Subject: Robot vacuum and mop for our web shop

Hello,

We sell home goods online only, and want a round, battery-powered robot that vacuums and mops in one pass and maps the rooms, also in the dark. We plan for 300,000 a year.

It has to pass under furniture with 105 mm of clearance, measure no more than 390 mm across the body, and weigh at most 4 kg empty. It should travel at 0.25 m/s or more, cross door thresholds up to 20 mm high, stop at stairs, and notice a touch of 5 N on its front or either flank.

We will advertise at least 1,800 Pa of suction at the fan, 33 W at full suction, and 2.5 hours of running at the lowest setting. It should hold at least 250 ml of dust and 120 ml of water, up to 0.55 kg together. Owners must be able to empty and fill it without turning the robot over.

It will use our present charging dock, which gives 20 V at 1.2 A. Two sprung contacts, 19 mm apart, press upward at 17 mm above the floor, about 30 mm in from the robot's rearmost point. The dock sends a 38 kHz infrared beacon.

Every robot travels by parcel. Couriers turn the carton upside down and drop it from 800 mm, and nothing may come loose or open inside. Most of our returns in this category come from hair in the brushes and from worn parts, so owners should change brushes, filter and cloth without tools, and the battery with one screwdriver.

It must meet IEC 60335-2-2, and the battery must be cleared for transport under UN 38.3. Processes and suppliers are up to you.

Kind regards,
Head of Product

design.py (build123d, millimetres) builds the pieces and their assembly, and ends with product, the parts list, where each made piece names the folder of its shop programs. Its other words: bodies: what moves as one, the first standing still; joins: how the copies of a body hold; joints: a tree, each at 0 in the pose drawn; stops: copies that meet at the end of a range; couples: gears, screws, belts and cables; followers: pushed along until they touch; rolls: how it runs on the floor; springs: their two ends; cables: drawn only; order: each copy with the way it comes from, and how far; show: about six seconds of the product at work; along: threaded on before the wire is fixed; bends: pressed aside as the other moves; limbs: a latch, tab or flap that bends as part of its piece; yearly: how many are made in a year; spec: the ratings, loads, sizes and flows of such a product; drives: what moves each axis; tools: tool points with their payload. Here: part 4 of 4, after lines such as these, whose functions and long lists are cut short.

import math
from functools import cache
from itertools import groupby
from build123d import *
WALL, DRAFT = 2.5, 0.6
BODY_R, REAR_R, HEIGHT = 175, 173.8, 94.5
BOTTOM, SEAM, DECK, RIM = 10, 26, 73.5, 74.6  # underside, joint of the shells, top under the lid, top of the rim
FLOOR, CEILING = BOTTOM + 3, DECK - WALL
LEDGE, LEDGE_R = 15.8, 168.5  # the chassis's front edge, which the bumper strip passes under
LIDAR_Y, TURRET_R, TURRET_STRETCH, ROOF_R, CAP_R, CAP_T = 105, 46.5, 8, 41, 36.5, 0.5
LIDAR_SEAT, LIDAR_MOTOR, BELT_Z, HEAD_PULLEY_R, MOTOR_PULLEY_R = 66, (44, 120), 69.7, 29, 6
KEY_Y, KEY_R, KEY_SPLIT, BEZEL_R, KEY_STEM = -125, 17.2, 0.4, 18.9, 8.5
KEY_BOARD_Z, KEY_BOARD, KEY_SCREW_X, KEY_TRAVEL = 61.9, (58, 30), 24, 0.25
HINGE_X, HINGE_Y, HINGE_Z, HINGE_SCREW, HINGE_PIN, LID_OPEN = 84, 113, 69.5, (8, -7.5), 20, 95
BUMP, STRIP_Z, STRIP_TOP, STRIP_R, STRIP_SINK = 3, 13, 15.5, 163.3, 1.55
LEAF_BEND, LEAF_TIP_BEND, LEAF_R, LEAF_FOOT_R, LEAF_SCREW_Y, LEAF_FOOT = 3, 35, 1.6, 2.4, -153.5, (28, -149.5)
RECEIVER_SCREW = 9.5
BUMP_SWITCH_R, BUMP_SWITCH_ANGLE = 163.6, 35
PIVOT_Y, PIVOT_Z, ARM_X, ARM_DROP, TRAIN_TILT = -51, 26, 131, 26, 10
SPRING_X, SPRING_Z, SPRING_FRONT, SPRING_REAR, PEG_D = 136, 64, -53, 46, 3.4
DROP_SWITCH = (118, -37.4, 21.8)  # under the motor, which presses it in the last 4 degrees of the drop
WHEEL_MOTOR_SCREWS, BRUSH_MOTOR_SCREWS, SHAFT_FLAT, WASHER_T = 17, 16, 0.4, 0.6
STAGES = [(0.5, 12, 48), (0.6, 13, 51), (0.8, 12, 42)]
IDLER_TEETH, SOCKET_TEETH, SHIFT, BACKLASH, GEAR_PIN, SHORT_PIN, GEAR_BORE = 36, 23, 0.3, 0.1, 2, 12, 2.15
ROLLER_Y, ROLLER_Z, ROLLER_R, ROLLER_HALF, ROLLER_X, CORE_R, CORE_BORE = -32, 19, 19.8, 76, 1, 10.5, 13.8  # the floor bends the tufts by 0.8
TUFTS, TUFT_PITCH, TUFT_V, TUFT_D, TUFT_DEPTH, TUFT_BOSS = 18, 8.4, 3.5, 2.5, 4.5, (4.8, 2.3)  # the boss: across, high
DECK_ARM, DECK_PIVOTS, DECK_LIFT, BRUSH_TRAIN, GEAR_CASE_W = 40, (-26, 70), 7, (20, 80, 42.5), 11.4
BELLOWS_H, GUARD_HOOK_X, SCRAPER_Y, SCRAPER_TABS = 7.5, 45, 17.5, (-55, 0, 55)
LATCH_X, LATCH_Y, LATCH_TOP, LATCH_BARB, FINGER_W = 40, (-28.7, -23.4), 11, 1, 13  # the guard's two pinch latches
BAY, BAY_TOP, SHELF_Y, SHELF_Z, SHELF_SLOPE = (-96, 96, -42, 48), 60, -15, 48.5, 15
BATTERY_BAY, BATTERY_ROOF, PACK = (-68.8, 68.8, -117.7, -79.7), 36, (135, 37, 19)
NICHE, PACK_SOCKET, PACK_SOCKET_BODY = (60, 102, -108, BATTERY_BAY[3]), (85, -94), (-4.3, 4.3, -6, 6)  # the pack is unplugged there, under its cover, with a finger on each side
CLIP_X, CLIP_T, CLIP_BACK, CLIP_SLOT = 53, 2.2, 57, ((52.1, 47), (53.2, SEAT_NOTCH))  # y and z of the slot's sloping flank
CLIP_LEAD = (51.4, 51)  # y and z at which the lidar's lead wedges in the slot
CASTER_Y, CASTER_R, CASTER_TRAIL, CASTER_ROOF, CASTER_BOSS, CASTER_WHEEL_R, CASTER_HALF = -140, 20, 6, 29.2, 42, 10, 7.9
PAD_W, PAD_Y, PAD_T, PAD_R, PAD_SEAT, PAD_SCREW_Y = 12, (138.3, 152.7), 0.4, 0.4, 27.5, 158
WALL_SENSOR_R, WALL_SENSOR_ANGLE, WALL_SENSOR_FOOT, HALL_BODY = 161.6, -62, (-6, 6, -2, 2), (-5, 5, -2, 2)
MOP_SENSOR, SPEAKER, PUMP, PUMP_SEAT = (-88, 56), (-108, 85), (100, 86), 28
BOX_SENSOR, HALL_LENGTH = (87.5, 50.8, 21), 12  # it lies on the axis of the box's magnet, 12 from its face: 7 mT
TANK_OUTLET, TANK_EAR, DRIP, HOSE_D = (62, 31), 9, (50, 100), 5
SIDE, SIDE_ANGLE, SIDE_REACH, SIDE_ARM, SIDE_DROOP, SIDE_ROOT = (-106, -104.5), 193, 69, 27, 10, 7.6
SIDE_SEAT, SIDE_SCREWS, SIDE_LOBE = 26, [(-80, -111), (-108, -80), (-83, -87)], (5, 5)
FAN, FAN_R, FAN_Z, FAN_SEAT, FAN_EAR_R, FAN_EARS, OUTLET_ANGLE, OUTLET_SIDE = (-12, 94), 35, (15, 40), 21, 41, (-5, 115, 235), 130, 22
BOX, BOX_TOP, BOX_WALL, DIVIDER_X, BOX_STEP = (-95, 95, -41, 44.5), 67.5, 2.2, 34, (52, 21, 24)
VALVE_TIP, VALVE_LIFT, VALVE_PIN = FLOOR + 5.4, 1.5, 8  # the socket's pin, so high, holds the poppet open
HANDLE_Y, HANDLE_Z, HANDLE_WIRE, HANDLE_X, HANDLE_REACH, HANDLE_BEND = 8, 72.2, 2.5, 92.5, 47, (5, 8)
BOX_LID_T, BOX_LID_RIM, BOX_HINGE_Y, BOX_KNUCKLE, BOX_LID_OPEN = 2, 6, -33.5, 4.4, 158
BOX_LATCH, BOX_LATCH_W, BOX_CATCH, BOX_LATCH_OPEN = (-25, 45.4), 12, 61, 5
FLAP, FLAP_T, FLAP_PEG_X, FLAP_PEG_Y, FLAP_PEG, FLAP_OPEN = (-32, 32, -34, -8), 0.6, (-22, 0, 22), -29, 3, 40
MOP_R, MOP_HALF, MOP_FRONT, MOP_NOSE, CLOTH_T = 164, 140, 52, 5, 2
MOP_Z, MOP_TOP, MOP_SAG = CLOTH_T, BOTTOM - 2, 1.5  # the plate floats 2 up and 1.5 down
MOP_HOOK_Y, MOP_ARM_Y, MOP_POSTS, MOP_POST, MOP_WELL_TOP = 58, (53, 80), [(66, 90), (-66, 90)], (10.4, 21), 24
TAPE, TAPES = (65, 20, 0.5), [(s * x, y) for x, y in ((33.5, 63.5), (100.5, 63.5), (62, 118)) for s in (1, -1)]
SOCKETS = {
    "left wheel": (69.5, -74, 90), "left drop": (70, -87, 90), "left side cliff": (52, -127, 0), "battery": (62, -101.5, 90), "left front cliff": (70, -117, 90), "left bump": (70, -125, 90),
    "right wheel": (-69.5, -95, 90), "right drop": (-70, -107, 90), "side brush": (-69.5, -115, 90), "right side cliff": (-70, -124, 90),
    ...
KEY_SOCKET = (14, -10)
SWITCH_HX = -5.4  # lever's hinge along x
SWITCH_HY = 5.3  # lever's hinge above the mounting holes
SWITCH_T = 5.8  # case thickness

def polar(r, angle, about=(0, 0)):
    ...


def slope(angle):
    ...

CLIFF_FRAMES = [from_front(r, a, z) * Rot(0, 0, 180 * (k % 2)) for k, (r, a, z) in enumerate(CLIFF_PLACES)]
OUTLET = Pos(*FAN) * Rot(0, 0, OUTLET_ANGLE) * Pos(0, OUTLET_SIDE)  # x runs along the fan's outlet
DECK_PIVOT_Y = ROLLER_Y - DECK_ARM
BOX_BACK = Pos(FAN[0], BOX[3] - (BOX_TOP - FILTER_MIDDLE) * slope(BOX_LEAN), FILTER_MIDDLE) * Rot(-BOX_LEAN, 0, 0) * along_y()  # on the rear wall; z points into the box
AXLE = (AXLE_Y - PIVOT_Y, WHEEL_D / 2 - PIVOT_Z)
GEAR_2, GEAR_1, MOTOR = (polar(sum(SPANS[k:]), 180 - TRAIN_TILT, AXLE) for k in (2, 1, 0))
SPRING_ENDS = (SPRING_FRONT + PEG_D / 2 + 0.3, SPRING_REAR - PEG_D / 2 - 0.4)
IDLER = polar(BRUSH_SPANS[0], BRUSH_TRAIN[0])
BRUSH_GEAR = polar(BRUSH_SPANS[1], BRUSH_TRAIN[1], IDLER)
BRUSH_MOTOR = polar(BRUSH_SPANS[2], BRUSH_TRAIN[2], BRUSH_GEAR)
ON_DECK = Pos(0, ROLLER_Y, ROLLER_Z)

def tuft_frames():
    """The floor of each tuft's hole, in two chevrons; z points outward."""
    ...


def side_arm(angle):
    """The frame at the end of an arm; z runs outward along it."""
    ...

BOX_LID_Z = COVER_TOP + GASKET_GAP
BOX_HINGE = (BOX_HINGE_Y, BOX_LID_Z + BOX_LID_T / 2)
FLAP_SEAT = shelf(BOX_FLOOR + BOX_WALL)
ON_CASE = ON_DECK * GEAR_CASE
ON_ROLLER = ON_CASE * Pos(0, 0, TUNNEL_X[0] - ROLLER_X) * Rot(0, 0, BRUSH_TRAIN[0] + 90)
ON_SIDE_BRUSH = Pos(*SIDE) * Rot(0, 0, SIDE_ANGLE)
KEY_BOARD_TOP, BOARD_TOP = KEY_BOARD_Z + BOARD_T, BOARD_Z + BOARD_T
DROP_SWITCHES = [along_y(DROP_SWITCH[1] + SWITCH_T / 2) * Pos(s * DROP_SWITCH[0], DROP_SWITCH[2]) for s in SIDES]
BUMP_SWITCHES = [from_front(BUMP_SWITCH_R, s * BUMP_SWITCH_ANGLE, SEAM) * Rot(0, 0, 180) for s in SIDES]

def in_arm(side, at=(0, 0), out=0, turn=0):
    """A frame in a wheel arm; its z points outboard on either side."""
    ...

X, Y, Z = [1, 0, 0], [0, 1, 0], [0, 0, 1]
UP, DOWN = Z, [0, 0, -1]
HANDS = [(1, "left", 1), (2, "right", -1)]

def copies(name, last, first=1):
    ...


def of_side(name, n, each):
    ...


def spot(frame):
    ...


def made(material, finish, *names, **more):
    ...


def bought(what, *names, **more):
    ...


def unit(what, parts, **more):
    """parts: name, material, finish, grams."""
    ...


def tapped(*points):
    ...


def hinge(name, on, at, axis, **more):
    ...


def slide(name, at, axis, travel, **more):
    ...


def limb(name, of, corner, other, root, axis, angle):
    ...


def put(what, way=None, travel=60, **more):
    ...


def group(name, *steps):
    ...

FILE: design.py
def lead(d, finishes, *corners, start="frame"):
    """A bundle with one core for each finish. It runs through corners, which it rounds where there is room."""
    points, count = [Vector(c) for c in corners], len(finishes)
    radius = d / 2 / math.sin(math.pi / count) if count > 1 else 0
    legs = [b - a for a, b in zip(points, points[1:])]
    across = Plane(points[0], z_dir=legs[0]).x_dir
    through = [(points[0], legs[0], across)]
    for k, (corner, a, b) in enumerate(zip(points[1:], legs, legs[1:])):
        back = min((4 * d + radius) * slope(a.get_angle(b) / 2), a.length * (0.45 if k else 0.9), b.length * (0.45 if k < len(legs) - 2 else 0.9))
        before, across = across, across.rotate(Axis((0, 0, 0), a.cross(b)), a.get_angle(b))
        through += [(corner - a.normalized() * back, a, before), (corner + b.normalized() * back, b, across)]
    through.append((points[-1], legs[-1], across))
    core = lambda angle: [["frame" if k else start, [round(v, 2) for v in p + side.rotate(Axis((0, 0, 0), way), angle) * radius], [round(v, 3) for v in way.normalized()]]
                          for k, (p, way, side) in enumerate(through)]
    return [{"d": d, "finish": finish, "through": core(360 * n / count)} for n, finish in enumerate(finishes)]


def to_socket(name, high=65):
    """The last two corners of a lead: over its socket, and down into it."""
    return [(*SOCKETS[name][:2], high), (*SOCKETS[name][:2], BOARD_TOP + 1)]


def wheel_module(n, hand, s):
    out, inward, side = [s, 0, 0], [-s, 0, 0], hand.title()
    outer, inner = of_side("Wheel bearing outer ring", n, 2), of_side("Wheel bearing inner ring", n, 2)
    return [
        group(f"{hand} tyre", put(f"Wheel hub-{n}"), put(f"Tyre-{n}", in_place="poured"), put(f"Axle-{n}", inward, 35)),  # the tyre is injected over the hub
        group(f"{hand} gear case", put(f"{side} arm-1"), put([outer[0], inner[0]], inward, 10), put(of_side("Gear pin", n, 2), out, 25),
              put([f"Wheel motor-{n}", f"Wheel rotor-{n}"], inward, 50), put(of_side("Wheel motor washer", n, 2), out, 20), put(of_side("Wheel motor screw", n, 2), out, 20), put(f"Wheel pinion-{n}", out, 15),
              put(f"@{hand} tyre", inward, 40),  # a tube anvil reaches through the empty outboard seat and backs the inboard bearing's inner ring
              put([outer[1], inner[1]], out, 25),  # one punch on both rings, with the axle's head on an anvil and the arm on its three ears
              put(f"Output gear-{n}", out, 20), put(f"First gear-{n}", out, 20), put(f"Second gear-{n}", out, 25),
              put(f"{side} arm cover-1", out, 15), put(of_side("Arm screw", n, 3), out, 15)),
        group(f"{hand} module", put(f"{side} carrier-1"), put(f"@{hand} gear case", DOWN, 70), put(f"Pivot pin-{n}", out), put(f"Wheel spring-{n}", UP, 15)),
    ]


BLACK, GLOSS, GREY, TINTED, WHITE, CLEAR = "#232426 plastic", "#3c3d40 plastic", "#7d7d80 paint", "#1a1b1e plastic", "white plastic", "clear"
SWITCH = "subminiature microswitch with lever, 13 x 6, 3 A, PCB"
RED, DARK, YELLOW, BLUE, HOSE = "red plastic", "black plastic", "yellow plastic", "blue plastic", "white silicone"
CORES = [RED, DARK, YELLOW, BLUE, WHITE, "green plastic"]  # supply, return, then signals
CLIFFS = ["right side cliff", "right front cliff", "left front cliff", "left side cliff"]
LEVER_AT = Pos(SWITCH_HX, SWITCH_HY, SWITCH_T / 2)
FLAP_ROOT = (0, FLAP_PEG_Y + 3, FLAP_SEAT.origin.Z + (SHELF_Y - FLAP_PEG_Y - 3) * slope(SHELF_SLOPE) + FLAP_T / 2)

product = {
    "name": "Round lidar robot vacuum cleaner and mop",
    "yearly": 300000,
    "pieces": {
        **made("ABS V0", BLACK, "Chassis", "Battery cover"),
        **made("ABS", BLACK, "Bumper strip", "Left carrier", "Right carrier", "Gear cover", "Brush guard", "Duct", "Duct cover", "Duct mouth", "Mop plate", "Wheel hub"),
        **made("PC-ABS", GLOSS, "Upper shell", "Bumper"),
        **made("PC-ABS", "#28282b plastic", "Turret cover"),
        **made("ABS", GREY, "Lid", "Rear panel"),
        **made("ABS", "#87878a paint", "Key"),
        **made("PC", TINTED, "Front window", "Wall window", "Rear window"),
        **made("aluminium 5052-H32", "#17171a paint", "Turret cap"),
        **made("acetal (POM)", BLACK, "Caster fork", "Caster roller half", "End cap"),
        **made("acetal (POM)", WHITE, "First gear", "Output gear", "Socket gear"),
        **made("PA6", "ivory plastic", "Wheel pinion", "Brush pinion", "Second gear", "Idler gear"),
        **made("PA6-GF30", BLACK, "Left arm", "Right arm", "Left arm cover", "Right arm cover", "Hinge arm", "Brush deck"),
        **made("ABS", "#e8561c plastic", "Roller core", "Drive plug", "Idle plug"),
        **made("TPE", "#e8561c rubber", "Roller blade"),
        **made("TPE", "#3a3a3c rubber", "Tyre"),
        **made("TPU", "#3a3a3c rubber", "Side brush"),
        **made("silicone", "grey rubber", "Bellows", "Inlet flap", flexible=True),
        **made("silicone", "grey rubber", "Tank plug"),
        **made("rubber EPDM", "black rubber", "Scraper"),
        **made("foam", "black foam", "Box gasket", "Filter seal", "Fan seal", "Exhaust foam", "Battery pad"),
        **made("fabric", "light grey fabric", "Mop cloth"),
        **made("PC", CLEAR, "Box", "Tank cover", "Box lid"),
        **made("stainless spring steel 301", "stainless steel", "Bumper spring", "Handle", flexible=True),
        **made("spring steel", "zinc steel", "Wheel spring"),
        **made("stainless steel 304", "stainless steel", "Mop spring"),
        **made("galvanised steel DX51D", "zinc steel", "Hinge plate", "Lid striker"),
        **made("brass C260", "nickel", "Charging pad"),
        **made("cold-heading steel C10C", "zinc steel", "Axle", "Caster stem", "Caster pin", "Roller pin"),
        **made("FR4", "green", "Main board", "Key board"),
        **bought("TAPPING 2.9x9.5", "Shell screw", "Carrier screw", "Gearmotor screw", "Duct screw", "Pump screw", "Cover screw", "Board screw"),
        **bought("TAPPING 2.9x13", "Fan screw"),
        **bought("TAPPING 2.2x6.5", "Hinge screw", "Lidar screw", "Key board screw", "Strip screw", "Arm screw", "Gear cover screw", "Receiver screw", "Ear screw"),
        **bought("TAPPING 2.2x9.5", "Lid screw", "Turret screw"),
        **bought("ISO7045 M2.5x5", "Wheel motor screw", "Brush motor screw"),
        **bought("spring lock washer M2.5, 2.6 x 5.1 x 0.6", "Wheel motor washer", "Brush motor washer", material="spring steel", finish="zinc steel", grams=0.07),
        **bought("ISO2338 2x20", "Gear pin"), **bought("ISO2338 2x12", "Brush gear pin", "Box lid pin"), **bought("ISO2338 4x55", "Pivot pin"),
        **bought("ISO2338 3x20", "Hinge pin"),
        **bought("BEARING 686", "Wheel bearing outer ring", "Wheel bearing inner ring"),
        **bought("BEARING 6800", "Socket bearing outer ring", "Socket bearing inner ring"),
        **bought("BEARING 683", "Cap bearing outer ring", "Cap bearing inner ring"),
        **bought("MAGNET 6x3", "Magnet", "Lid magnet"),
        **unit("brushed DC motor 370, 12 V, 6000 rpm, 1.2 A at stall, with Hall encoder", [("Wheel motor", "steel", "zinc steel", 54), ("Wheel rotor", "steel", "steel", 3)],
               threads=tapped((0, WHEEL_MOTOR_SCREWS / 2), (0, -WHEEL_MOTOR_SCREWS / 2))),
        **unit("small brushed DC motor 385, 12 V, 9500 rpm", [("Brush motor", "steel", "zinc steel", 75.2), ("Brush rotor", "steel", "steel", 0.48)],
               threads=tapped((BRUSH_MOTOR_SCREWS / 2, 0), (-BRUSH_MOTOR_SCREWS / 2, 0))),
        **unit("flat DC gear motor, 12 V 1.5 W, spur gearbox 40:1, 180 rpm, square output", [("Side gearmotor", "ABS", "light grey plastic", 68), ("Side gearmotor output", "acetal", WHITE, 2)]),
        **unit("360 degree triangulation lidar, 5 V 1.5 W, with belt motor, encoder and inductive supply",
               [("Lidar base", "PC-ABS", BLACK, 92), ("Lidar head", "PC-ABS", TINTED, 76), ("Lidar pulley", "acetal", WHITE, 1.5), ("Lidar belt", "rubber", "black rubber", 0.5)]),
        **unit("brushless DC motor with centrifugal blower, driver and rubber mounts, 14.4 V 18 W, 2100 Pa",
               [("Fan housing", "PBT-GF30", BLACK, 125), ("Fan impeller", "PBT-GF30", "grey plastic", 28), ("Fan mount", "rubber", "black rubber", 0.3), ("Fan sleeve", "steel", "zinc steel", 0.27)]),
        **unit("miniature diaphragm water pump, 5 V 0.6 W", [("Pump", "PP", WHITE, 34)]),
        **unit("lithium-ion battery pack, four 18650 cells, 14.8 V 3.2 Ah, with protection and thermistor", [("Battery", "lithium-ion cells", "blue plastic", 210)]),
        **unit(SWITCH, [part for name in ("Bump switch", "Drop switch") for part in (
            (name, "pbt", DARK, 0.45), (f"{name} lever", "stainless steel 301", "stainless steel", 0.1), (f"{name} terminals", "brass", "silver-plated", 0.066))]),
        **unit("tactile switch 6 x 6 x 5, surface mount, 1.6 N", [("Key switch", "pa6", DARK, 0.25), ("Key switch button", "pom", "grey plastic", 0.034)]),
        **unit("reflective infrared cliff sensor module, 3.3 V", [("Cliff sensor", "PC", TINTED, 3)]),
        **unit("reflective infrared wall sensor module, 3.3 V", [("Wall sensor", "PC", TINTED, 3)]),
        **unit("infrared receiver module, 38 kHz, 3.3 V", [("Dock receiver", "PC", TINTED, 2)]),
        **unit("Hall switch module, 3.3 V, operates at 3 mT", [("Hall sensor", "PBT", DARK, 1)]),
        **unit("loudspeaker, 28 mm, 8 ohm 1 W", [("Speaker", "steel", "zinc steel", 5.5)]),
        **unit("pleated HEPA filter cassette with mesh and foam, 74 x 24 x 12", [("Filter", "paper", "white", 12)]),
        **unit("water elbow with screw ear and valve pin, 6 mm silicone lip cup to 3.6 mm nipple", [("Tank socket", "PP", WHITE, 0.65), ("Tank socket cup", "silicone", "grey rubber", 0.2)]),
        **unit("panel socket with screw ear, 3 ways, 3.96 mm pitch, 10 A", [("Battery socket", "PA6", WHITE, 1.7)]),
        **unit("crimp plug, 3 ways, 3.96 mm pitch, 10 A", [("Battery plug", "PA6", WHITE, 1.4)]),
        **unit("spring poppet valve for water tanks, 6.4 mm spigot, 0.5 N, opened by a pin", [("Tank valve", "ABS", WHITE, 0.5), ("Tank valve poppet", "acetal", WHITE, 0.1)]),
        **unit("hook-and-loop tape, 20 mm, self-adhesive hook and sew-on loop", [("Hook tape", "PA6", DARK, 0.4), ("Loop tape", "fabric", "light grey fabric", 0.4)]),
        **unit("tuft of nylon bristle, 0.15 mm, 11.5 long", [("Roller tuft", "nylon bristle", DARK, 0.06)], flexible=True),
        **unit("tuft of nylon bristle, 0.2 mm, 49 long", [("Side brush bristles", "nylon bristle", "#a9a9ab plastic", 0.25)], flexible=True),
    },
    "bodies": {
        "frame": ["Chassis-1"],
        "lid": ["Lid-1", *copies("Hinge arm", 2), *copies("Lid screw", 2), *copies("Lid striker", 2)],
        "bumper": ["Bumper-1", "Front window-1", "Wall window-1", "Bumper strip-1", *copies("Strip screw", 6)],
        "home key": ["Key-1", "Key switch button-1"], "power key": ["Key-2", "Key switch button-2"],
        "lidar": ["Lidar head-1"], "lidar motor": ["Lidar pulley-1"], "fan": ["Fan impeller-1"],
        **{f"{hand} {body}": parts for n, hand, _ in HANDS for body, parts in {
            "arm": [f"{hand.title()} arm-1", f"{hand.title()} arm cover-1", f"Wheel motor-{n}", *of_side("Arm screw", n, 3), *of_side("Wheel motor screw", n, 2),
                    *of_side("Wheel motor washer", n, 2), *of_side("Gear pin", n, 2), *of_side("Wheel bearing outer ring", n, 2)],
            "wheel": [f"Wheel hub-{n}", f"Tyre-{n}", f"Axle-{n}", f"Output gear-{n}", *of_side("Wheel bearing inner ring", n, 2)],
            "second gear": [f"Second gear-{n}"], "first gear": [f"First gear-{n}"], "rotor": [f"Wheel rotor-{n}", f"Wheel pinion-{n}"],
            "drop switch": [f"Drop switch lever-{n}"], "bump switch": [f"Bump switch lever-{n}"]}.items()},
        "caster": ["Caster fork-1", "Caster stem-1", "Caster pin-1"], "caster roller": copies("Caster roller half", 2),
        "deck": ["Brush deck-1", "Gear cover-1", "Brush motor-1", "Socket bearing outer ring-1", "Cap bearing outer ring-1", "End cap-1", "Brush guard-1", "Scraper-1",
                 *copies("Gear cover screw", 3), *copies("Brush motor screw", 2), *copies("Brush motor washer", 2), *copies("Brush gear pin", 2)],
        "main brush": ["Roller core-1", "Drive plug-1", "Idle plug-1", "Roller pin-1", "Cap bearing inner ring-1", "Socket gear-1", "Socket bearing inner ring-1", "Roller blade-1", *copies("Roller tuft", 2 * TUFTS)],
        "idler": ["Idler gear-1"], "brush gear": ["First gear-3"], "brush rotor": ["Brush rotor-1", "Brush pinion-1"],
        "side brush": ["Side gearmotor output-1", "Side brush-1", *copies("Side brush bristles", 3)],
        "box": ["Box-1", "Tank cover-1", "Tank plug-1", "Filter-1", "Inlet flap-1", "Tank valve-1", "Magnet-1", *copies("Box lid pin", 2)],
        "box lid": ["Box lid-1", "Box gasket-1"], "handle": ["Handle-1"], "tank valve": ["Tank valve poppet-1"],
        "mop": ["Mop plate-1", "Mop cloth-1", "Magnet-2", *copies("Hook tape", len(TAPES)), *copies("Loop tape", len(TAPES)), *copies("Mop spring", 2)],
    },
    # The welds are ultrasonic; the fine ridges that melt in them are not drawn
    "joins": [
        ["Rear window-1", "Upper shell-1", "glue"], ["Rear panel-1", "Upper shell-1", "snap"], ["Turret cap-1", "Turret cover-1", "glue"],
        ["Front window-1", "Bumper-1", "weld"], ["Wall window-1", "Bumper-1", "weld"],
        *[[c, "Key board-1", "solder"] for c in copies("Key switch", 2)],
        *[[c, "Lid-1", "glue"] for c in copies("Lid striker", 2)], *[[c, "Upper shell-1", "glue"] for c in copies("Lid magnet", 2)],
        *[[c, "Chassis-1", "glue"] for c in (*copies("Bump switch", 2), *copies("Drop switch", 2), *copies("Hall sensor", 2), "Wall sensor-1", "Speaker-1", "Exhaust foam-1")],
        ["Bellows-1", "Chassis-1", "snap"],
        ["Battery plug-1", "Battery socket-1", "press"],  # its contacts grip, and it has a latch that is not drawn
        *[[a, b, how] for n, hand, _ in HANDS for a, b, how in [
            (f"Pivot pin-{n}", f"{hand.title()} carrier-1", "press"), (f"Wheel pinion-{n}", f"Wheel rotor-{n}", "press"),
            (f"Tyre-{n}", f"Wheel hub-{n}", "overmould"), (f"Axle-{n}", f"Wheel hub-{n}", "press"), (f"Axle-{n}", f"Output gear-{n}", "press"),
            *[(c, f"{hand.title()} arm-1", "press") for c in (*of_side("Gear pin", n, 2), *of_side("Wheel bearing outer ring", n, 2))],
            *[(c, f"Axle-{n}", "press") for c in of_side("Wheel bearing inner ring", n, 2)]]],
        ["Caster stem-1", "Caster fork-1", "press"], ["Caster pin-1", "Caster fork-1", "press"], ["Caster roller half-1", "Caster roller half-2", "weld"],
        *[[c, "Brush deck-1", "press"] for c in (*copies("Brush gear pin", 2), "Socket bearing outer ring-1")],
        ["Brush pinion-1", "Brush rotor-1", "press"], ["Socket bearing inner ring-1", "Socket gear-1", "press"], ["Brush guard-1", "Brush deck-1", "snap"], ["Scraper-1", "Brush guard-1", "snap"],
        *[[c, "Roller core-1", "weld"] for c in ("Drive plug-1", "Idle plug-1")], ["Roller blade-1", "Roller core-1", "overmould"],
        ["Roller pin-1", "Idle plug-1", "press"], ["Cap bearing inner ring-1", "Roller pin-1", "press"], ["Cap bearing outer ring-1", "End cap-1", "press"],
        ["Side gearmotor output-1", "Side brush-1", "press"],
        # Each tuft is folded over a wire staple, which is driven into its hole
        *[[c, "Roller core-1", "press"] for c in copies("Roller tuft", 2 * TUFTS)], *[[c, "Side brush-1", "press"] for c in copies("Side brush bristles", 3)],
        ["Duct cover-1", "Duct-1", "weld"], ["Duct mouth-1", "Duct-1", "weld"], ["Duct mouth-1", "Duct cover-1", "weld"], ["Fan seal-1", "Duct-1", "glue"], ["Filter seal-1", "Duct mouth-1", "glue"],
        ["Tank cover-1", "Box-1", "weld"], ["Tank plug-1", "Tank cover-1", "snap"], ["Box gasket-1", "Box lid-1", "glue"],
        ["Filter-1", "Box-1", "snap"], ["Tank valve-1", "Box-1", "glue"], ["Inlet flap-1", "Box-1", "press"], *[[c, "Tank cover-1", "glue"] for c in copies("Box lid pin", 2)],
        ["Magnet-1", "Box-1", "glue"], ["Magnet-2", "Mop plate-1", "glue"], *[[c, "Mop plate-1", "press"] for c in copies("Mop spring", 2)],
        *[[c, "Mop plate-1", "glue"] for c in copies("Hook tape", len(TAPES))], *[["Mop cloth-1", c, "sew"] for c in copies("Loop tape", len(TAPES))],
        *[[c, "Battery cover-1", "glue"] for c in copies("Battery pad", 2)],
    ],
    "joints": [
        *[joint for n, hand, s in HANDS for joint in (
            hinge(f"{hand} arm", "frame", spot(in_arm(s)), [-1, 0, 0], range=[0, ARM_DROP], lifted=True),
            hinge(f"{hand} wheel", f"{hand} arm", spot(in_arm(s, AXLE, -5)), X),
            hinge(f"{hand} second gear", f"{hand} arm", spot(in_arm(s, GEAR_2, 10)), X),
            hinge(f"{hand} first gear", f"{hand} arm", spot(in_arm(s, GEAR_1, 12)), X),
            hinge(f"{hand} rotor", f"{hand} arm", spot(in_arm(s, MOTOR, 0)), X),
            hinge(f"{hand} drop switch", "frame", spot(DROP_SWITCHES[n - 1] * LEVER_AT), Y, range=[0, 10.5]),
            hinge(f"{hand} bump switch", "frame", spot(BUMP_SWITCHES[n - 1] * LEVER_AT), DOWN, range=[0, 10.5]))],
        hinge("caster", "frame", (0, CASTER_Y, CASTER_ROOF + 6), Z),
        hinge("caster roller", "caster", (0, CASTER_Y + CASTER_TRAIL, CASTER_WHEEL_R), X),
        hinge("deck", "frame", (DECK_PIVOTS[0], DECK_PIVOT_Y, ROLLER_Z), X, range=[0, DECK_LIFT]),
        hinge("main brush", "deck", (0, ROLLER_Y, ROLLER_Z), X),
        hinge("idler", "deck", spot(ON_CASE * Pos(*IDLER, 9)), X),
        hinge("brush gear", "deck", spot(ON_CASE * Pos(*BRUSH_GEAR, 7)), X),
        hinge("brush rotor", "deck", spot(ON_CASE * Pos(*BRUSH_MOTOR)), X),
        hinge("side brush", "frame", (*SIDE, 18), Z),
        hinge("lidar", "frame", (0, LIDAR_Y, BELT_Z), Z),
        hinge("lidar motor", "frame", (*LIDAR_MOTOR, BELT_Z), Z),
        hinge("fan", "frame", (*FAN, FAN_SEAT), DOWN),
        hinge("lid", "frame", (0, HINGE_Y, HINGE_Z), [-1, 0, 0], range=[0, LID_OPEN], holds_by="hand"),
        slide("bumper", (0, -BODY_R, 40), Y, BUMP),  # it also floats sideways by SWAY, which trips the switch of that side alone; that is no joint here
        slide("home key", (0, KEY_Y + KEY_STEM, DECK), DOWN, KEY_TRAVEL),
        slide("power key", (0, KEY_Y - KEY_STEM, DECK), DOWN, KEY_TRAVEL),
        slide("box", (0, 20, 40), UP, 70, comes_out=True, holds_by="hand", after={"lid": LID_OPEN}),  # the shut lid lies over the handle's lugs, and keeps it in
        hinge("handle", "box", (0, HANDLE_Y, HANDLE_Z), [-1, 0, 0], slack=True, after={"lid": LID_OPEN}),
        hinge("box lid", "box", (BOX_LATCH[0], *BOX_HINGE), X, range=[0, BOX_LID_OPEN], holds_by=["Box lid-1", "Box-1"], after={"lid": LID_OPEN, "box": 70, "box latch": BOX_LATCH_OPEN}),
        slide("tank valve", (*TANK_OUTLET, BOX_STEP[2]), UP, 0, on="box", range=[-VALVE_LIFT, 0.3]),
        slide("mop", (0, MOP_POSTS[0][1], BOTTOM), UP, 0, range=[-MOP_SAG, BOTTOM - MOP_TOP], lifted=True),
    ],
    "stops": [
        *[{"joint": f"{hand} arm", "at": at, "between": [f"{hand.title()} arm-1", f"{hand.title()} carrier-1"]} for _, hand, _ in HANDS for at in (0, ARM_DROP)],
        {"joint": "deck", "at": 0, "between": ["Brush deck-1", "Battery cover-1"]}, {"joint": "deck", "at": DECK_LIFT, "between": ["Brush deck-1", "Chassis-1"]},
        {"joint": "lid", "at": 0, "between": ["Lid-1", "Upper shell-1"]}, {"joint": "lid", "at": LID_OPEN, "between": ["Hinge arm-1", "Hinge plate-1"]},
        *[{"joint": "bumper", "at": at, "between": ["Bumper strip-1", "Chassis-1"]} for at in (0, BUMP)],
        {"joint": "box", "at": 0, "between": ["Box-1", "Chassis-1"]},
        {"joint": "box lid", "at": BOX_LID_OPEN, "between": ["Box lid-1", "Handle-1"]},
        {"joint": "mop", "at": -MOP_SAG, "between": ["left mop latch", "Chassis-1"]}, {"joint": "mop", "at": BOTTOM - MOP_TOP, "between": ["Mop plate-1", "Chassis-1"]},
    ],
    "couples": [
        *[couple for n, hand, _ in HANDS for couple in (
            {"follows": f"{hand} second gear", "drive": f"{hand} wheel", "ratio": -STAGES[2][2] / STAGES[2][1], "between": [f"Second gear-{n}", f"Output gear-{n}"]},
            {"follows": f"{hand} first gear", "drive": f"{hand} second gear", "ratio": -STAGES[1][2] / STAGES[1][1], "between": [f"First gear-{n}", f"Second gear-{n}"]},
            {"follows": f"{hand} rotor", "drive": f"{hand} first gear", "ratio": -STAGES[0][2] / STAGES[0][1], "between": [f"Wheel pinion-{n}", f"First gear-{n}"]})],
        {"follows": "idler", "drive": "main brush", "ratio": -SOCKET_TEETH / IDLER_TEETH, "between": ["Idler gear-1", "Socket gear-1"]},
        {"follows": "brush gear", "drive": "idler", "ratio": -IDLER_TEETH / STAGES[1][1], "between": ["First gear-3", "Idler gear-1"]},
        {"follows": "brush rotor", "drive": "brush gear", "ratio": -STAGES[0][2] / STAGES[0][1], "between": ["Brush pinion-1", "First gear-3"]},
        {"follows": "lidar motor", "drive": "lidar", "between": ["Lidar pulley-1", "Lidar head-1"], "belt": "Lidar belt-1"},
    ],
    "followers": [follower for n, hand, _ in HANDS for follower in (
        {"joint": f"{hand} drop switch", "between": [f"Drop switch lever-{n}", f"Wheel motor-{n}"], "toward": -1},
        {"joint": f"{hand} bump switch", "between": [f"Bump switch lever-{n}", "Bumper-1"], "toward": -1})]
    + [{"joint": "tank valve", "between": ["Tank valve poppet-1", "Tank socket-1"], "toward": -1}],

    "limbs": [
        limb("box latch", "Box lid-1", (BOX_LATCH[0] - 7, BOX_LATCH[1] - 1, BOX_CATCH - 3), (BOX_LATCH[0] + 7, BOX_LATCH[1] + 2, BOX_LID_Z - 0.3), (BOX_LATCH[0], BOX_LATCH[1] + 0.65, BOX_LID_Z - 0.3), X, BOX_LATCH_OPEN),
        limb("flap", "Inlet flap-1", (FLAP[0] - 1, FLAP_ROOT[1], SHELF_Z), (FLAP[1] + 1, FLAP[3] + 1, BOX_TOP), FLAP_ROOT, X, FLAP_OPEN),
        *[limb(f"{hand} mop latch", "Mop plate-1", (s * (MOP_HALF - 2.5), MOP_ARM_Y[0] - 1, MOP_Z - 1), (s * (MOP_HALF + 4), MOP_ARM_Y[1] - 2, 20),
               (s * (MOP_HALF - 1), MOP_ARM_Y[1] - 2, MOP_TOP - 3), [0, 0, -s], 3.5) for _, hand, s in HANDS],
        *[limb(f"{hand} guard latch", "Brush guard-1", (s * (LATCH_X - 3), LATCH_Y[0] - 1, -16), (s * (LATCH_X + 2), LATCH_Y[1] + 0.2, LATCH_TOP - 3.2),
               spot(ON_DECK * Pos(s * (LATCH_X - 1), sum(LATCH_Y) / 2, LATCH_TOP - 3.2)), [0, s, 0], 8) for _, hand, s in HANDS],
    ],
    "springs": [{"copy": f"Wheel spring-{n}", "from": [f"{hand} arm", [s * SPRING_X, SPRING_ENDS[0], SPRING_Z]], "to": ["frame", [s * SPRING_X, SPRING_ENDS[1], SPRING_Z]]} for n, hand, s in HANDS]
    + [{"copy": f"Mop spring-{n}", "from": ["mop", [*p, MOP_Z + WALL]], "to": ["frame", [*p, MOP_WELL_TOP]]} for n, p in enumerate(MOP_POSTS, 1)]
    + [{"copy": "Bellows-1", "from": ["deck", [0, SHELF_Y - 2, SHELF_Z - BELLOWS_H + 0.5]], "to": ["frame", [0, SHELF_Y - 2, SHELF_Z + WALL + 0.5]]}],  # a seal that folds, with its cuff stretched over the deck's neck and its flange in the shelf
    "bends": [["Bumper spring-1", "Bumper-1"]],
    "rolls": {"along": [0, -1, 0], "wheels": [["left wheel", "Tyre-1"], ["right wheel", "Tyre-2"], ["caster roller", *copies("Caster roller half", 2)]]},
    "drives": [
        *[{"joint": f"{hand} wheel", "by": [f"Wheel motor-{n}", f"Wheel rotor-{n}"], "rated": 0.13, "peak": 0.4, "speed": 490, "brake": False} for n, hand, _ in HANDS],
        {"joint": "main brush", "by": ["Brush motor-1", "Brush rotor-1"], "rated": 0.045, "peak": 0.08, "speed": 7200, "brake": False},
        {"joint": "side brush", "by": ["Side gearmotor-1", "Side gearmotor output-1"], "rated": 0.03, "peak": 0.05, "speed": 1080, "brake": False},
        {"joint": "lidar", "by": ["Lidar base-1", "Lidar pulley-1"], "rated": 0.002, "peak": 0.006, "speed": 2160, "brake": False},
        {"joint": "fan", "by": ["Fan housing-1", "Fan impeller-1"], "rated": 0.008, "peak": 0.012, "speed": 96000, "brake": False},
    ],
    "tools": [{"on": "Box-1", "at": [0, 20, FLOOR + BOX_WALL], "payload_kg": 0.55}],
    # Rails. Pack: 14.8 V, 10 A plugs, 8 A fuse, then a main switch; 6.2 A with every motor at its limit. 5 V, 2 A by a converter from the pack or the dock. 3.3 V, 0.3 A from 5 V.
    # A charger chip fills the pack at 0.9 A from the dock's 20 V pads, behind a 2 A fuse, also when the pack is flat or the robot is off.
    # Wheel motors, 1.2 A each: a DRV8870 bridge on the pack; their encoders on 3.3 V go to timer inputs; one six-core lead each.
    # Main brush, 1 A, limited to 1.65, and side brush, 0.15 A, limited to 0.33: a DRV8870 each on the pack, whose current the controller reads; two-core leads.
    # Fan, 1.3 A: its own driver on the pack, with PWM in and speed out; four-core lead.
    # Lidar, 0.3 A on 5 V through a high-side switch, to the core module's serial port; its belt motor and the pump: a low-side switch each on 5 V.
    # Cliff and wall sensors go to analogue inputs; receivers, Hall sensors, bump, drop and key switches to digital ones, all on 3.3 V.
    # The speaker hangs on the main board's amplifier, which the core module feeds. The power key turns the main switch on; held long, or at a low pack, the controller lets it go.
    # There are no friction brakes and no stop button: a key or a drop makes the controller cut the drives, and a cliff makes it brake the wheels through their bridges within 10 ms.
    # Each lead ends in a keyed plug in its socket on the board, and each hose is pushed 4 over its nipples; neither is drawn
    "cables": [core for bundle in [
        lead(1.6, CORES[:3], (PACK[0] / 2, -104, 17), (98, -104, 17), (98, -83, 16), (PACK_SOCKET[0], -83, 16), (*PACK_SOCKET, 16), (*PACK_SOCKET, BATTERY_ROOF - 12)),  # long enough to plug with the pack outside
        lead(1.6, CORES[:3], (*PACK_SOCKET, BATTERY_ROOF + 8), (*PACK_SOCKET, 53), (98, -88, 54), (98, SOCKETS["battery"][1], 54), (*SOCKETS["battery"][:2], BOARD_TOP + 2.4)),
        *[lead(0.8, CORES, (s * 104, -34.5, 43), (s * 104, -23, 41), (s * 104.2, -23, 69), (s * 104.2, -70 if s > 0 else -84, 69), *to_socket(f"{hand} wheel", 69), start=f"{hand} arm") for _, hand, s in HANDS],
        *[lead(0.7, CORES[1:3], (s * DROP_SWITCH[0], DROP_SWITCH[1] - 0.6, 17.4), (s * DROP_SWITCH[0], -68, 17.4), (s * DROP_SWITCH[0], -68, 59), (s * 86, -80, 59.5), *to_socket(f"{hand} drop")) for _, hand, s in HANDS],
        lead(1.1, CORES[:2], (-38, -55.2, 58), (-38, -55.2, 68.5), (-72, -57, 68.5), (-72, -75, 68.5), *to_socket("main brush", 68.5), start="deck"),  # with a loop that lets the deck down out of its well
        lead(0.9, CORES[:2], (-90, -99, SIDE_SEAT + 30.5), (-90, -99, 65), *to_socket("side brush")),
        lead(0.8, CORES[:5], (36, 89, 63.5), (51, 85, 63.5), (51, 85, 35), (49, 66, 35), (CLIP_X - 6, *CLIP_LEAD),  # its slack hangs under the seat, too short to reach the hinge arm
             (90, *CLIP_LEAD), (105, 58, 54), (105, 58, 67.5), (102.3, 44, 67.5), (102.3, -52, 67.5), *to_socket("lidar", 67.5)),  # from the clip it runs between the bay's wall and a tower
        lead(0.8, CORES[:2], (130, 86, PUMP_SEAT + 13), (138, 86, 46), (120, 72, 52), (102.3, 66, 62.5), (102.3, -50, 62.5), (60, -50, 62.5), *to_socket("pump", 62.5)),
        lead(0.7, CORES[:3], (BOX_SENSOR[0], BOX_SENSOR[1] + HALL_LENGTH, BOX_SENSOR[2] + 1), (BOX_SENSOR[0], 68, 25), (BOX_SENSOR[0], 66, 46), (100, 60, 62.3), (100, -47.5, 62.3), (50, -47.5, 62.3), *to_socket("box sensor", 62.3)),
        *[lead(1.2, [colour], (s * RECEIVER_SCREW, PAD_Y[1] - 0.2, PAD_SEAT - 2), (s * RECEIVER_SCREW, 143, PAD_SEAT - 2), (30, 140 + s, 34), (88, 104 + s, 44), (101.2 + s, 70, 65), (101.2 + s, -49 + s, 65), (44, -49 + s, 65), *to_socket("dock"))
          for s, colour in ((1, RED), (-1, DARK))],
        lead(0.7, CORES[:3], (5, 160, 37), (22, 156, 39), (62, 128, 45), (92, 105, 47), (100, 70, 67.5), (100, -47.5, 67.5), (34, -47.5, 67.5), *to_socket("rear receiver", 67.5)),
        lead(0.9, CORES[:4], (*polar(FAN_R, 222, FAN), 32), (-52, 67, 34), (-66, 72, 47), (-100, 72, 52), (-101, 62, 62.6), (-101, -82, 62.6), *to_socket("fan", 64)),
        lead(0.7, CORES[:2], (*SPEAKER, FLOOR + 6), (*SPEAKER, 46), (-101, 64, 65.2), (-101, -84, 65.2), *to_socket("speaker", 67)),
        lead(0.7, CORES[:3], (*MOP_SENSOR, FLOOR + HALL_LENGTH), (*MOP_SENSOR, 50), (-101, 58, 67.5), (-101, -82, 67.5), *to_socket("mop sensor", 69)),
        *[lead(0.7, CORES[:4], spot(at * Pos(0, 0, 9)), (*spot(at)[:2], 63), *via, *to_socket(name, 63))
          for name, at, via in zip(CLIFFS, CLIFF_FRAMES, ([], [(-38, -118, 63)], [(38, -118, 63)], []))],
        *[lead(0.7, CORES[1:3], (*polar(BUMP_SWITCH_R - 5, s * BUMP_SWITCH_ANGLE - 90), SEAM + 3), (*polar(BUMP_SWITCH_R - 10, s * (BUMP_SWITCH_ANGLE - 4) - 90), SEAM + 4), (s * 73, -133, 63), *to_socket(f"{hand} bump", 63)) for _, hand, s in HANDS],
        lead(0.7, CORES[:4], (*polar(WALL_SENSOR_R, WALL_SENSOR_ANGLE - 90), LEDGE + WALL + 21), (*polar(WALL_SENSOR_R, WALL_SENSOR_ANGLE - 90), 62), (-100, -116, 67), *to_socket("wall", 67)),
        lead(0.7, CORES[:3], (-3, LEAF_SCREW_Y + 3, 51), (-6, -143, 51), (-34, -140, 56), (-34, -136, 63), *to_socket("front receiver", 63)),
        lead(0.7, CORES[1:], (KEY_SOCKET[0], KEY_Y + KEY_SOCKET[1], KEY_BOARD_Z), (KEY_SOCKET[0], KEY_Y + KEY_SOCKET[1], 47), (-38, -135, 47), (-38, -123, 42), (30, -123, 42), (42, -138, 46), (42, -138, 64), *to_socket("keys", 64)),
        lead(HOSE_D, [HOSE], (TANK_OUTLET[0], TANK_OUTLET[1] + 12, FLOOR + 3), (TANK_OUTLET[0], 60, FLOOR + 3), (TANK_OUTLET[0], PUMP[1] - 4.5, PUMP_SEAT + 9), (PUMP[0] - 15, PUMP[1] - 4.5, PUMP_SEAT + 9)),
        lead(HOSE_D, [HOSE], (PUMP[0] - 15, PUMP[1] + 4.5, PUMP_SEAT + 9), (79, PUMP[1] + 4.5, PUMP_SEAT + 9), (*DRIP, PUMP_SEAT + 11), (*DRIP, 22)),
        [{"d": 4, "finish": HOSE, "through": [["box", [TANK_OUTLET[0], TANK_OUTLET[1] - y, z], way]  # the dip hose draws from the tank's floor
                                              for y, z, way in ((0, VALVE_TIP + 18, UP), (12, VALVE_TIP + 30, [0, -1, 0]), (24, VALVE_TIP + 18, DOWN), (24, FLOOR + BOX_WALL + 1, DOWN))]}],
    ] for core in bundle],
    "order": [
        put("Chassis-1"),
        group("caster roller", put("Caster roller half-1"), put("Caster roller half-2", [-1, 0, 0], 10)),
        group("caster", put("Caster fork-1"), put("@caster roller", DOWN, 25), put("Caster pin-1", X, 35)),
        put("@caster", DOWN, 30), put("Caster stem-1", UP),
        put([*copies("Cliff sensor", 4), *copies("Hall sensor", 2), "Wall sensor-1", "Speaker-1", "Battery socket-1", "Exhaust foam-1", *copies("Charging pad", 2), "Bumper spring-1"], UP),
        put(["Tank socket-1", "Tank socket cup-1"], UP), put(copies("Ear screw", 6), UP),
        put("Bellows-1", UP),  # pinched, to pass the port
        put(copies("Dock receiver", 2), UP), put(copies("Receiver screw", 4), UP),
        *[put([f"{kind} switch-{n}", f"{kind} switch lever-{n}", f"{kind} switch terminals-{n}"], UP) for kind in ("Bump", "Drop") for n in (1, 2)],
        put("Pump-1", UP), put(copies("Pump screw", 2), UP),
        *[step for n, hand, s in HANDS for step in (*wheel_module(n, hand, s), put(f"@{hand} module", UP, 70))],
        put(copies("Carrier screw", 6), UP),
        put(["Side gearmotor-1", "Side gearmotor output-1"], UP), put(copies("Gearmotor screw", 3), UP),
        put(["Fan housing-1", "Fan impeller-1", *copies("Fan mount", 3), *copies("Fan sleeve", 3)], UP), put(copies("Fan screw", 3), UP),
        group("duct", put("Duct-1"), put("Duct cover-1", UP, 10), put("Duct mouth-1", [0, -1, 0], 10), put("Fan seal-1", DOWN, 20), put("Filter seal-1", [0, -1, 0], 10)),
        put("@duct", UP), put(copies("Duct screw", 2), UP),
        put("Main board-1", UP), put(copies("Board screw", 4), UP),
        group("deck", put("Brush deck-1"), put(["Socket bearing outer ring-1", "Socket bearing inner ring-1"], [-1, 0, 0], 20), put(copies("Brush gear pin", 2), [-1, 0, 0], 20),
              put(["Brush motor-1", "Brush rotor-1"], X, 20), put(copies("Brush motor washer", 2), [-1, 0, 0], 20), put(copies("Brush motor screw", 2), [-1, 0, 0], 20),
              *[put(c, [-1, 0, 0], 20) for c in ("Brush pinion-1", "First gear-3", "Socket gear-1", "Idler gear-1", "Gear cover-1", copies("Gear cover screw", 3))]),
        put("@deck", DOWN, 70),  # its lead, and all others, are plugged from above while the body is open
        put("Battery plug-1", DOWN, 30), put("Battery-1", DOWN, 40),
        group("battery cover", put("Battery cover-1"), put(copies("Battery pad", 2), UP, 10)),
        put("@battery cover", DOWN, 20), put(copies("Cover screw", 4), DOWN, 20),
        group("key board", put("Key board-1"), *[put([f"Key switch-{n}", f"Key switch button-{n}"], UP, 10) for n in (1, 2)]),
        group("upper shell", put("Upper shell-1"), put("Rear window-1", Y, 15), put(copies("Lid magnet", 2), UP, 10),
              put("Key-1", DOWN), put("Key-2", DOWN), put("@key board", DOWN), put(copies("Key board screw", 2), DOWN)),
        put("@upper shell", UP),  # held ajar, it takes the key board's long lead, and the lidar's, pressed into its clip, is laid up through the hole in its seat
        put(copies("Shell screw", 10), DOWN),
        put(["Lidar base-1", "Lidar head-1", "Lidar pulley-1", "Lidar belt-1"], UP), put(copies("Lidar screw", 4), UP),
        put("Turret cover-1", UP), put(copies("Turret screw", 4), UP), put("Turret cap-1", UP, 10),
        group("box lid", put("Box lid-1"), put("Box gasket-1", DOWN, 10)),
        group("box", put("Box-1"), put(["Tank valve-1", "Tank valve poppet-1"], DOWN, 25), put("Magnet-1", DOWN, 20), put("Inlet flap-1", UP, 15), put("Tank cover-1", UP, 15), put("Tank plug-1", UP, 15),
              put("Filter-1", -Plane(BOX_BACK).z_dir, 20), put("@box lid", UP, 20), put("Box lid pin-1", [-1, 0, 0], 15), put("Box lid pin-2", X, 15),
              put("Handle-1", UP, 15)),  # its legs are spread, and spring back into the eyes
        put("@box", UP, 80),
        group("bumper", put("Bumper-1"), put("Front window-1", Y, 30), put("Wall window-1", X, 30)),
        put("@bumper", [0, -1, 0], 190), put("Bumper strip-1", DOWN, 20), put(copies("Strip screw", 6), DOWN, 20),
        group("lid", put("Lid-1"), put(copies("Lid striker", 2), DOWN, 10), put(copies("Hinge arm", 2), DOWN, 30), put(copies("Lid screw", 2), DOWN, 30), put("Hinge pin-1", X, 25), put("Hinge pin-2", [-1, 0, 0], 25)),
        put("@lid", UP), put(copies("Hinge plate", 2), UP, 30), put(copies("Hinge screw", 4), UP, 30), put("Rear panel-1", UP, 40),
        group("roller pin", put("Roller pin-1"), put(["Cap bearing inner ring-1", "Cap bearing outer ring-1"], [-1, 0, 0], 15)),
        group("roller", put("Roller core-1"), put("Roller blade-1", in_place="poured"),
              *[put(c, Plane(ON_ROLLER * at).z_dir, 12) for c, at in zip(copies("Roller tuft", 2 * TUFTS), tuft_frames())],
              put("Drive plug-1", [-1, 0, 0], 15), put("Idle plug-1", X, 15), put("@roller pin", X, 15), put("End cap-1", X, 10)),
        put("@roller", path=[[5.4, 0, 0], [0, 0, -45]]),
        group("guard", put("Brush guard-1"), put("Scraper-1", DOWN, 10)), put("@guard", DOWN, 25),
        group("side brush", put("Side brush-1"), *[put(c, Plane(ON_SIDE_BRUSH * side_arm(a)).z_dir, 12) for c, a in zip(copies("Side brush bristles", 3), (0, 120, 240))]),
        put("@side brush", DOWN, 15),
        group("mop", put("Mop plate-1"), put(["Magnet-2", *copies("Mop spring", 2)], UP, 20),
              *[put([f"Hook tape-{n}", f"Loop tape-{n}"], DOWN, 10) for n in range(1, len(TAPES) + 1)], put("Mop cloth-1", DOWN, 10)),
        put("@mop", DOWN, 25),
    ],
    "show": [
        {"move": {"roll": 350, "main brush": 1440, "side brush": 900, "lidar": 1080, "fan": 2160}, "seconds": 2.5, "steady": True},
        {"move": {"bumper": BUMP, "deck": DECK_LIFT}, "seconds": 0.3},
        {"move": {"roll": 250, "bumper": 0, "deck": 0, "lidar": 1440}, "seconds": 0.8},
        {"move": {"lid": LID_OPEN}, "seconds": 1},
        {"move": {"handle": 90}, "seconds": 0.5},
        {"move": {"box": 70}, "seconds": 1},
    ],
    "spec": {"size": [2 * BODY_R, 2 * BODY_R, HEIGHT], "grams": 3300, "volts": 14.8, "watts": 33, "run_hours": 2.5,  # watts at full suction, hours at the lowest
             "flows": [{"of": "air", "in": [0, ROLLER_Y + 17, ROLLER_Z + 16], "out": spot(OUTLET * Pos(54, 0, sum(FAN_Z) / 2)), "open": {"flap": FLAP_OPEN}}]},
}
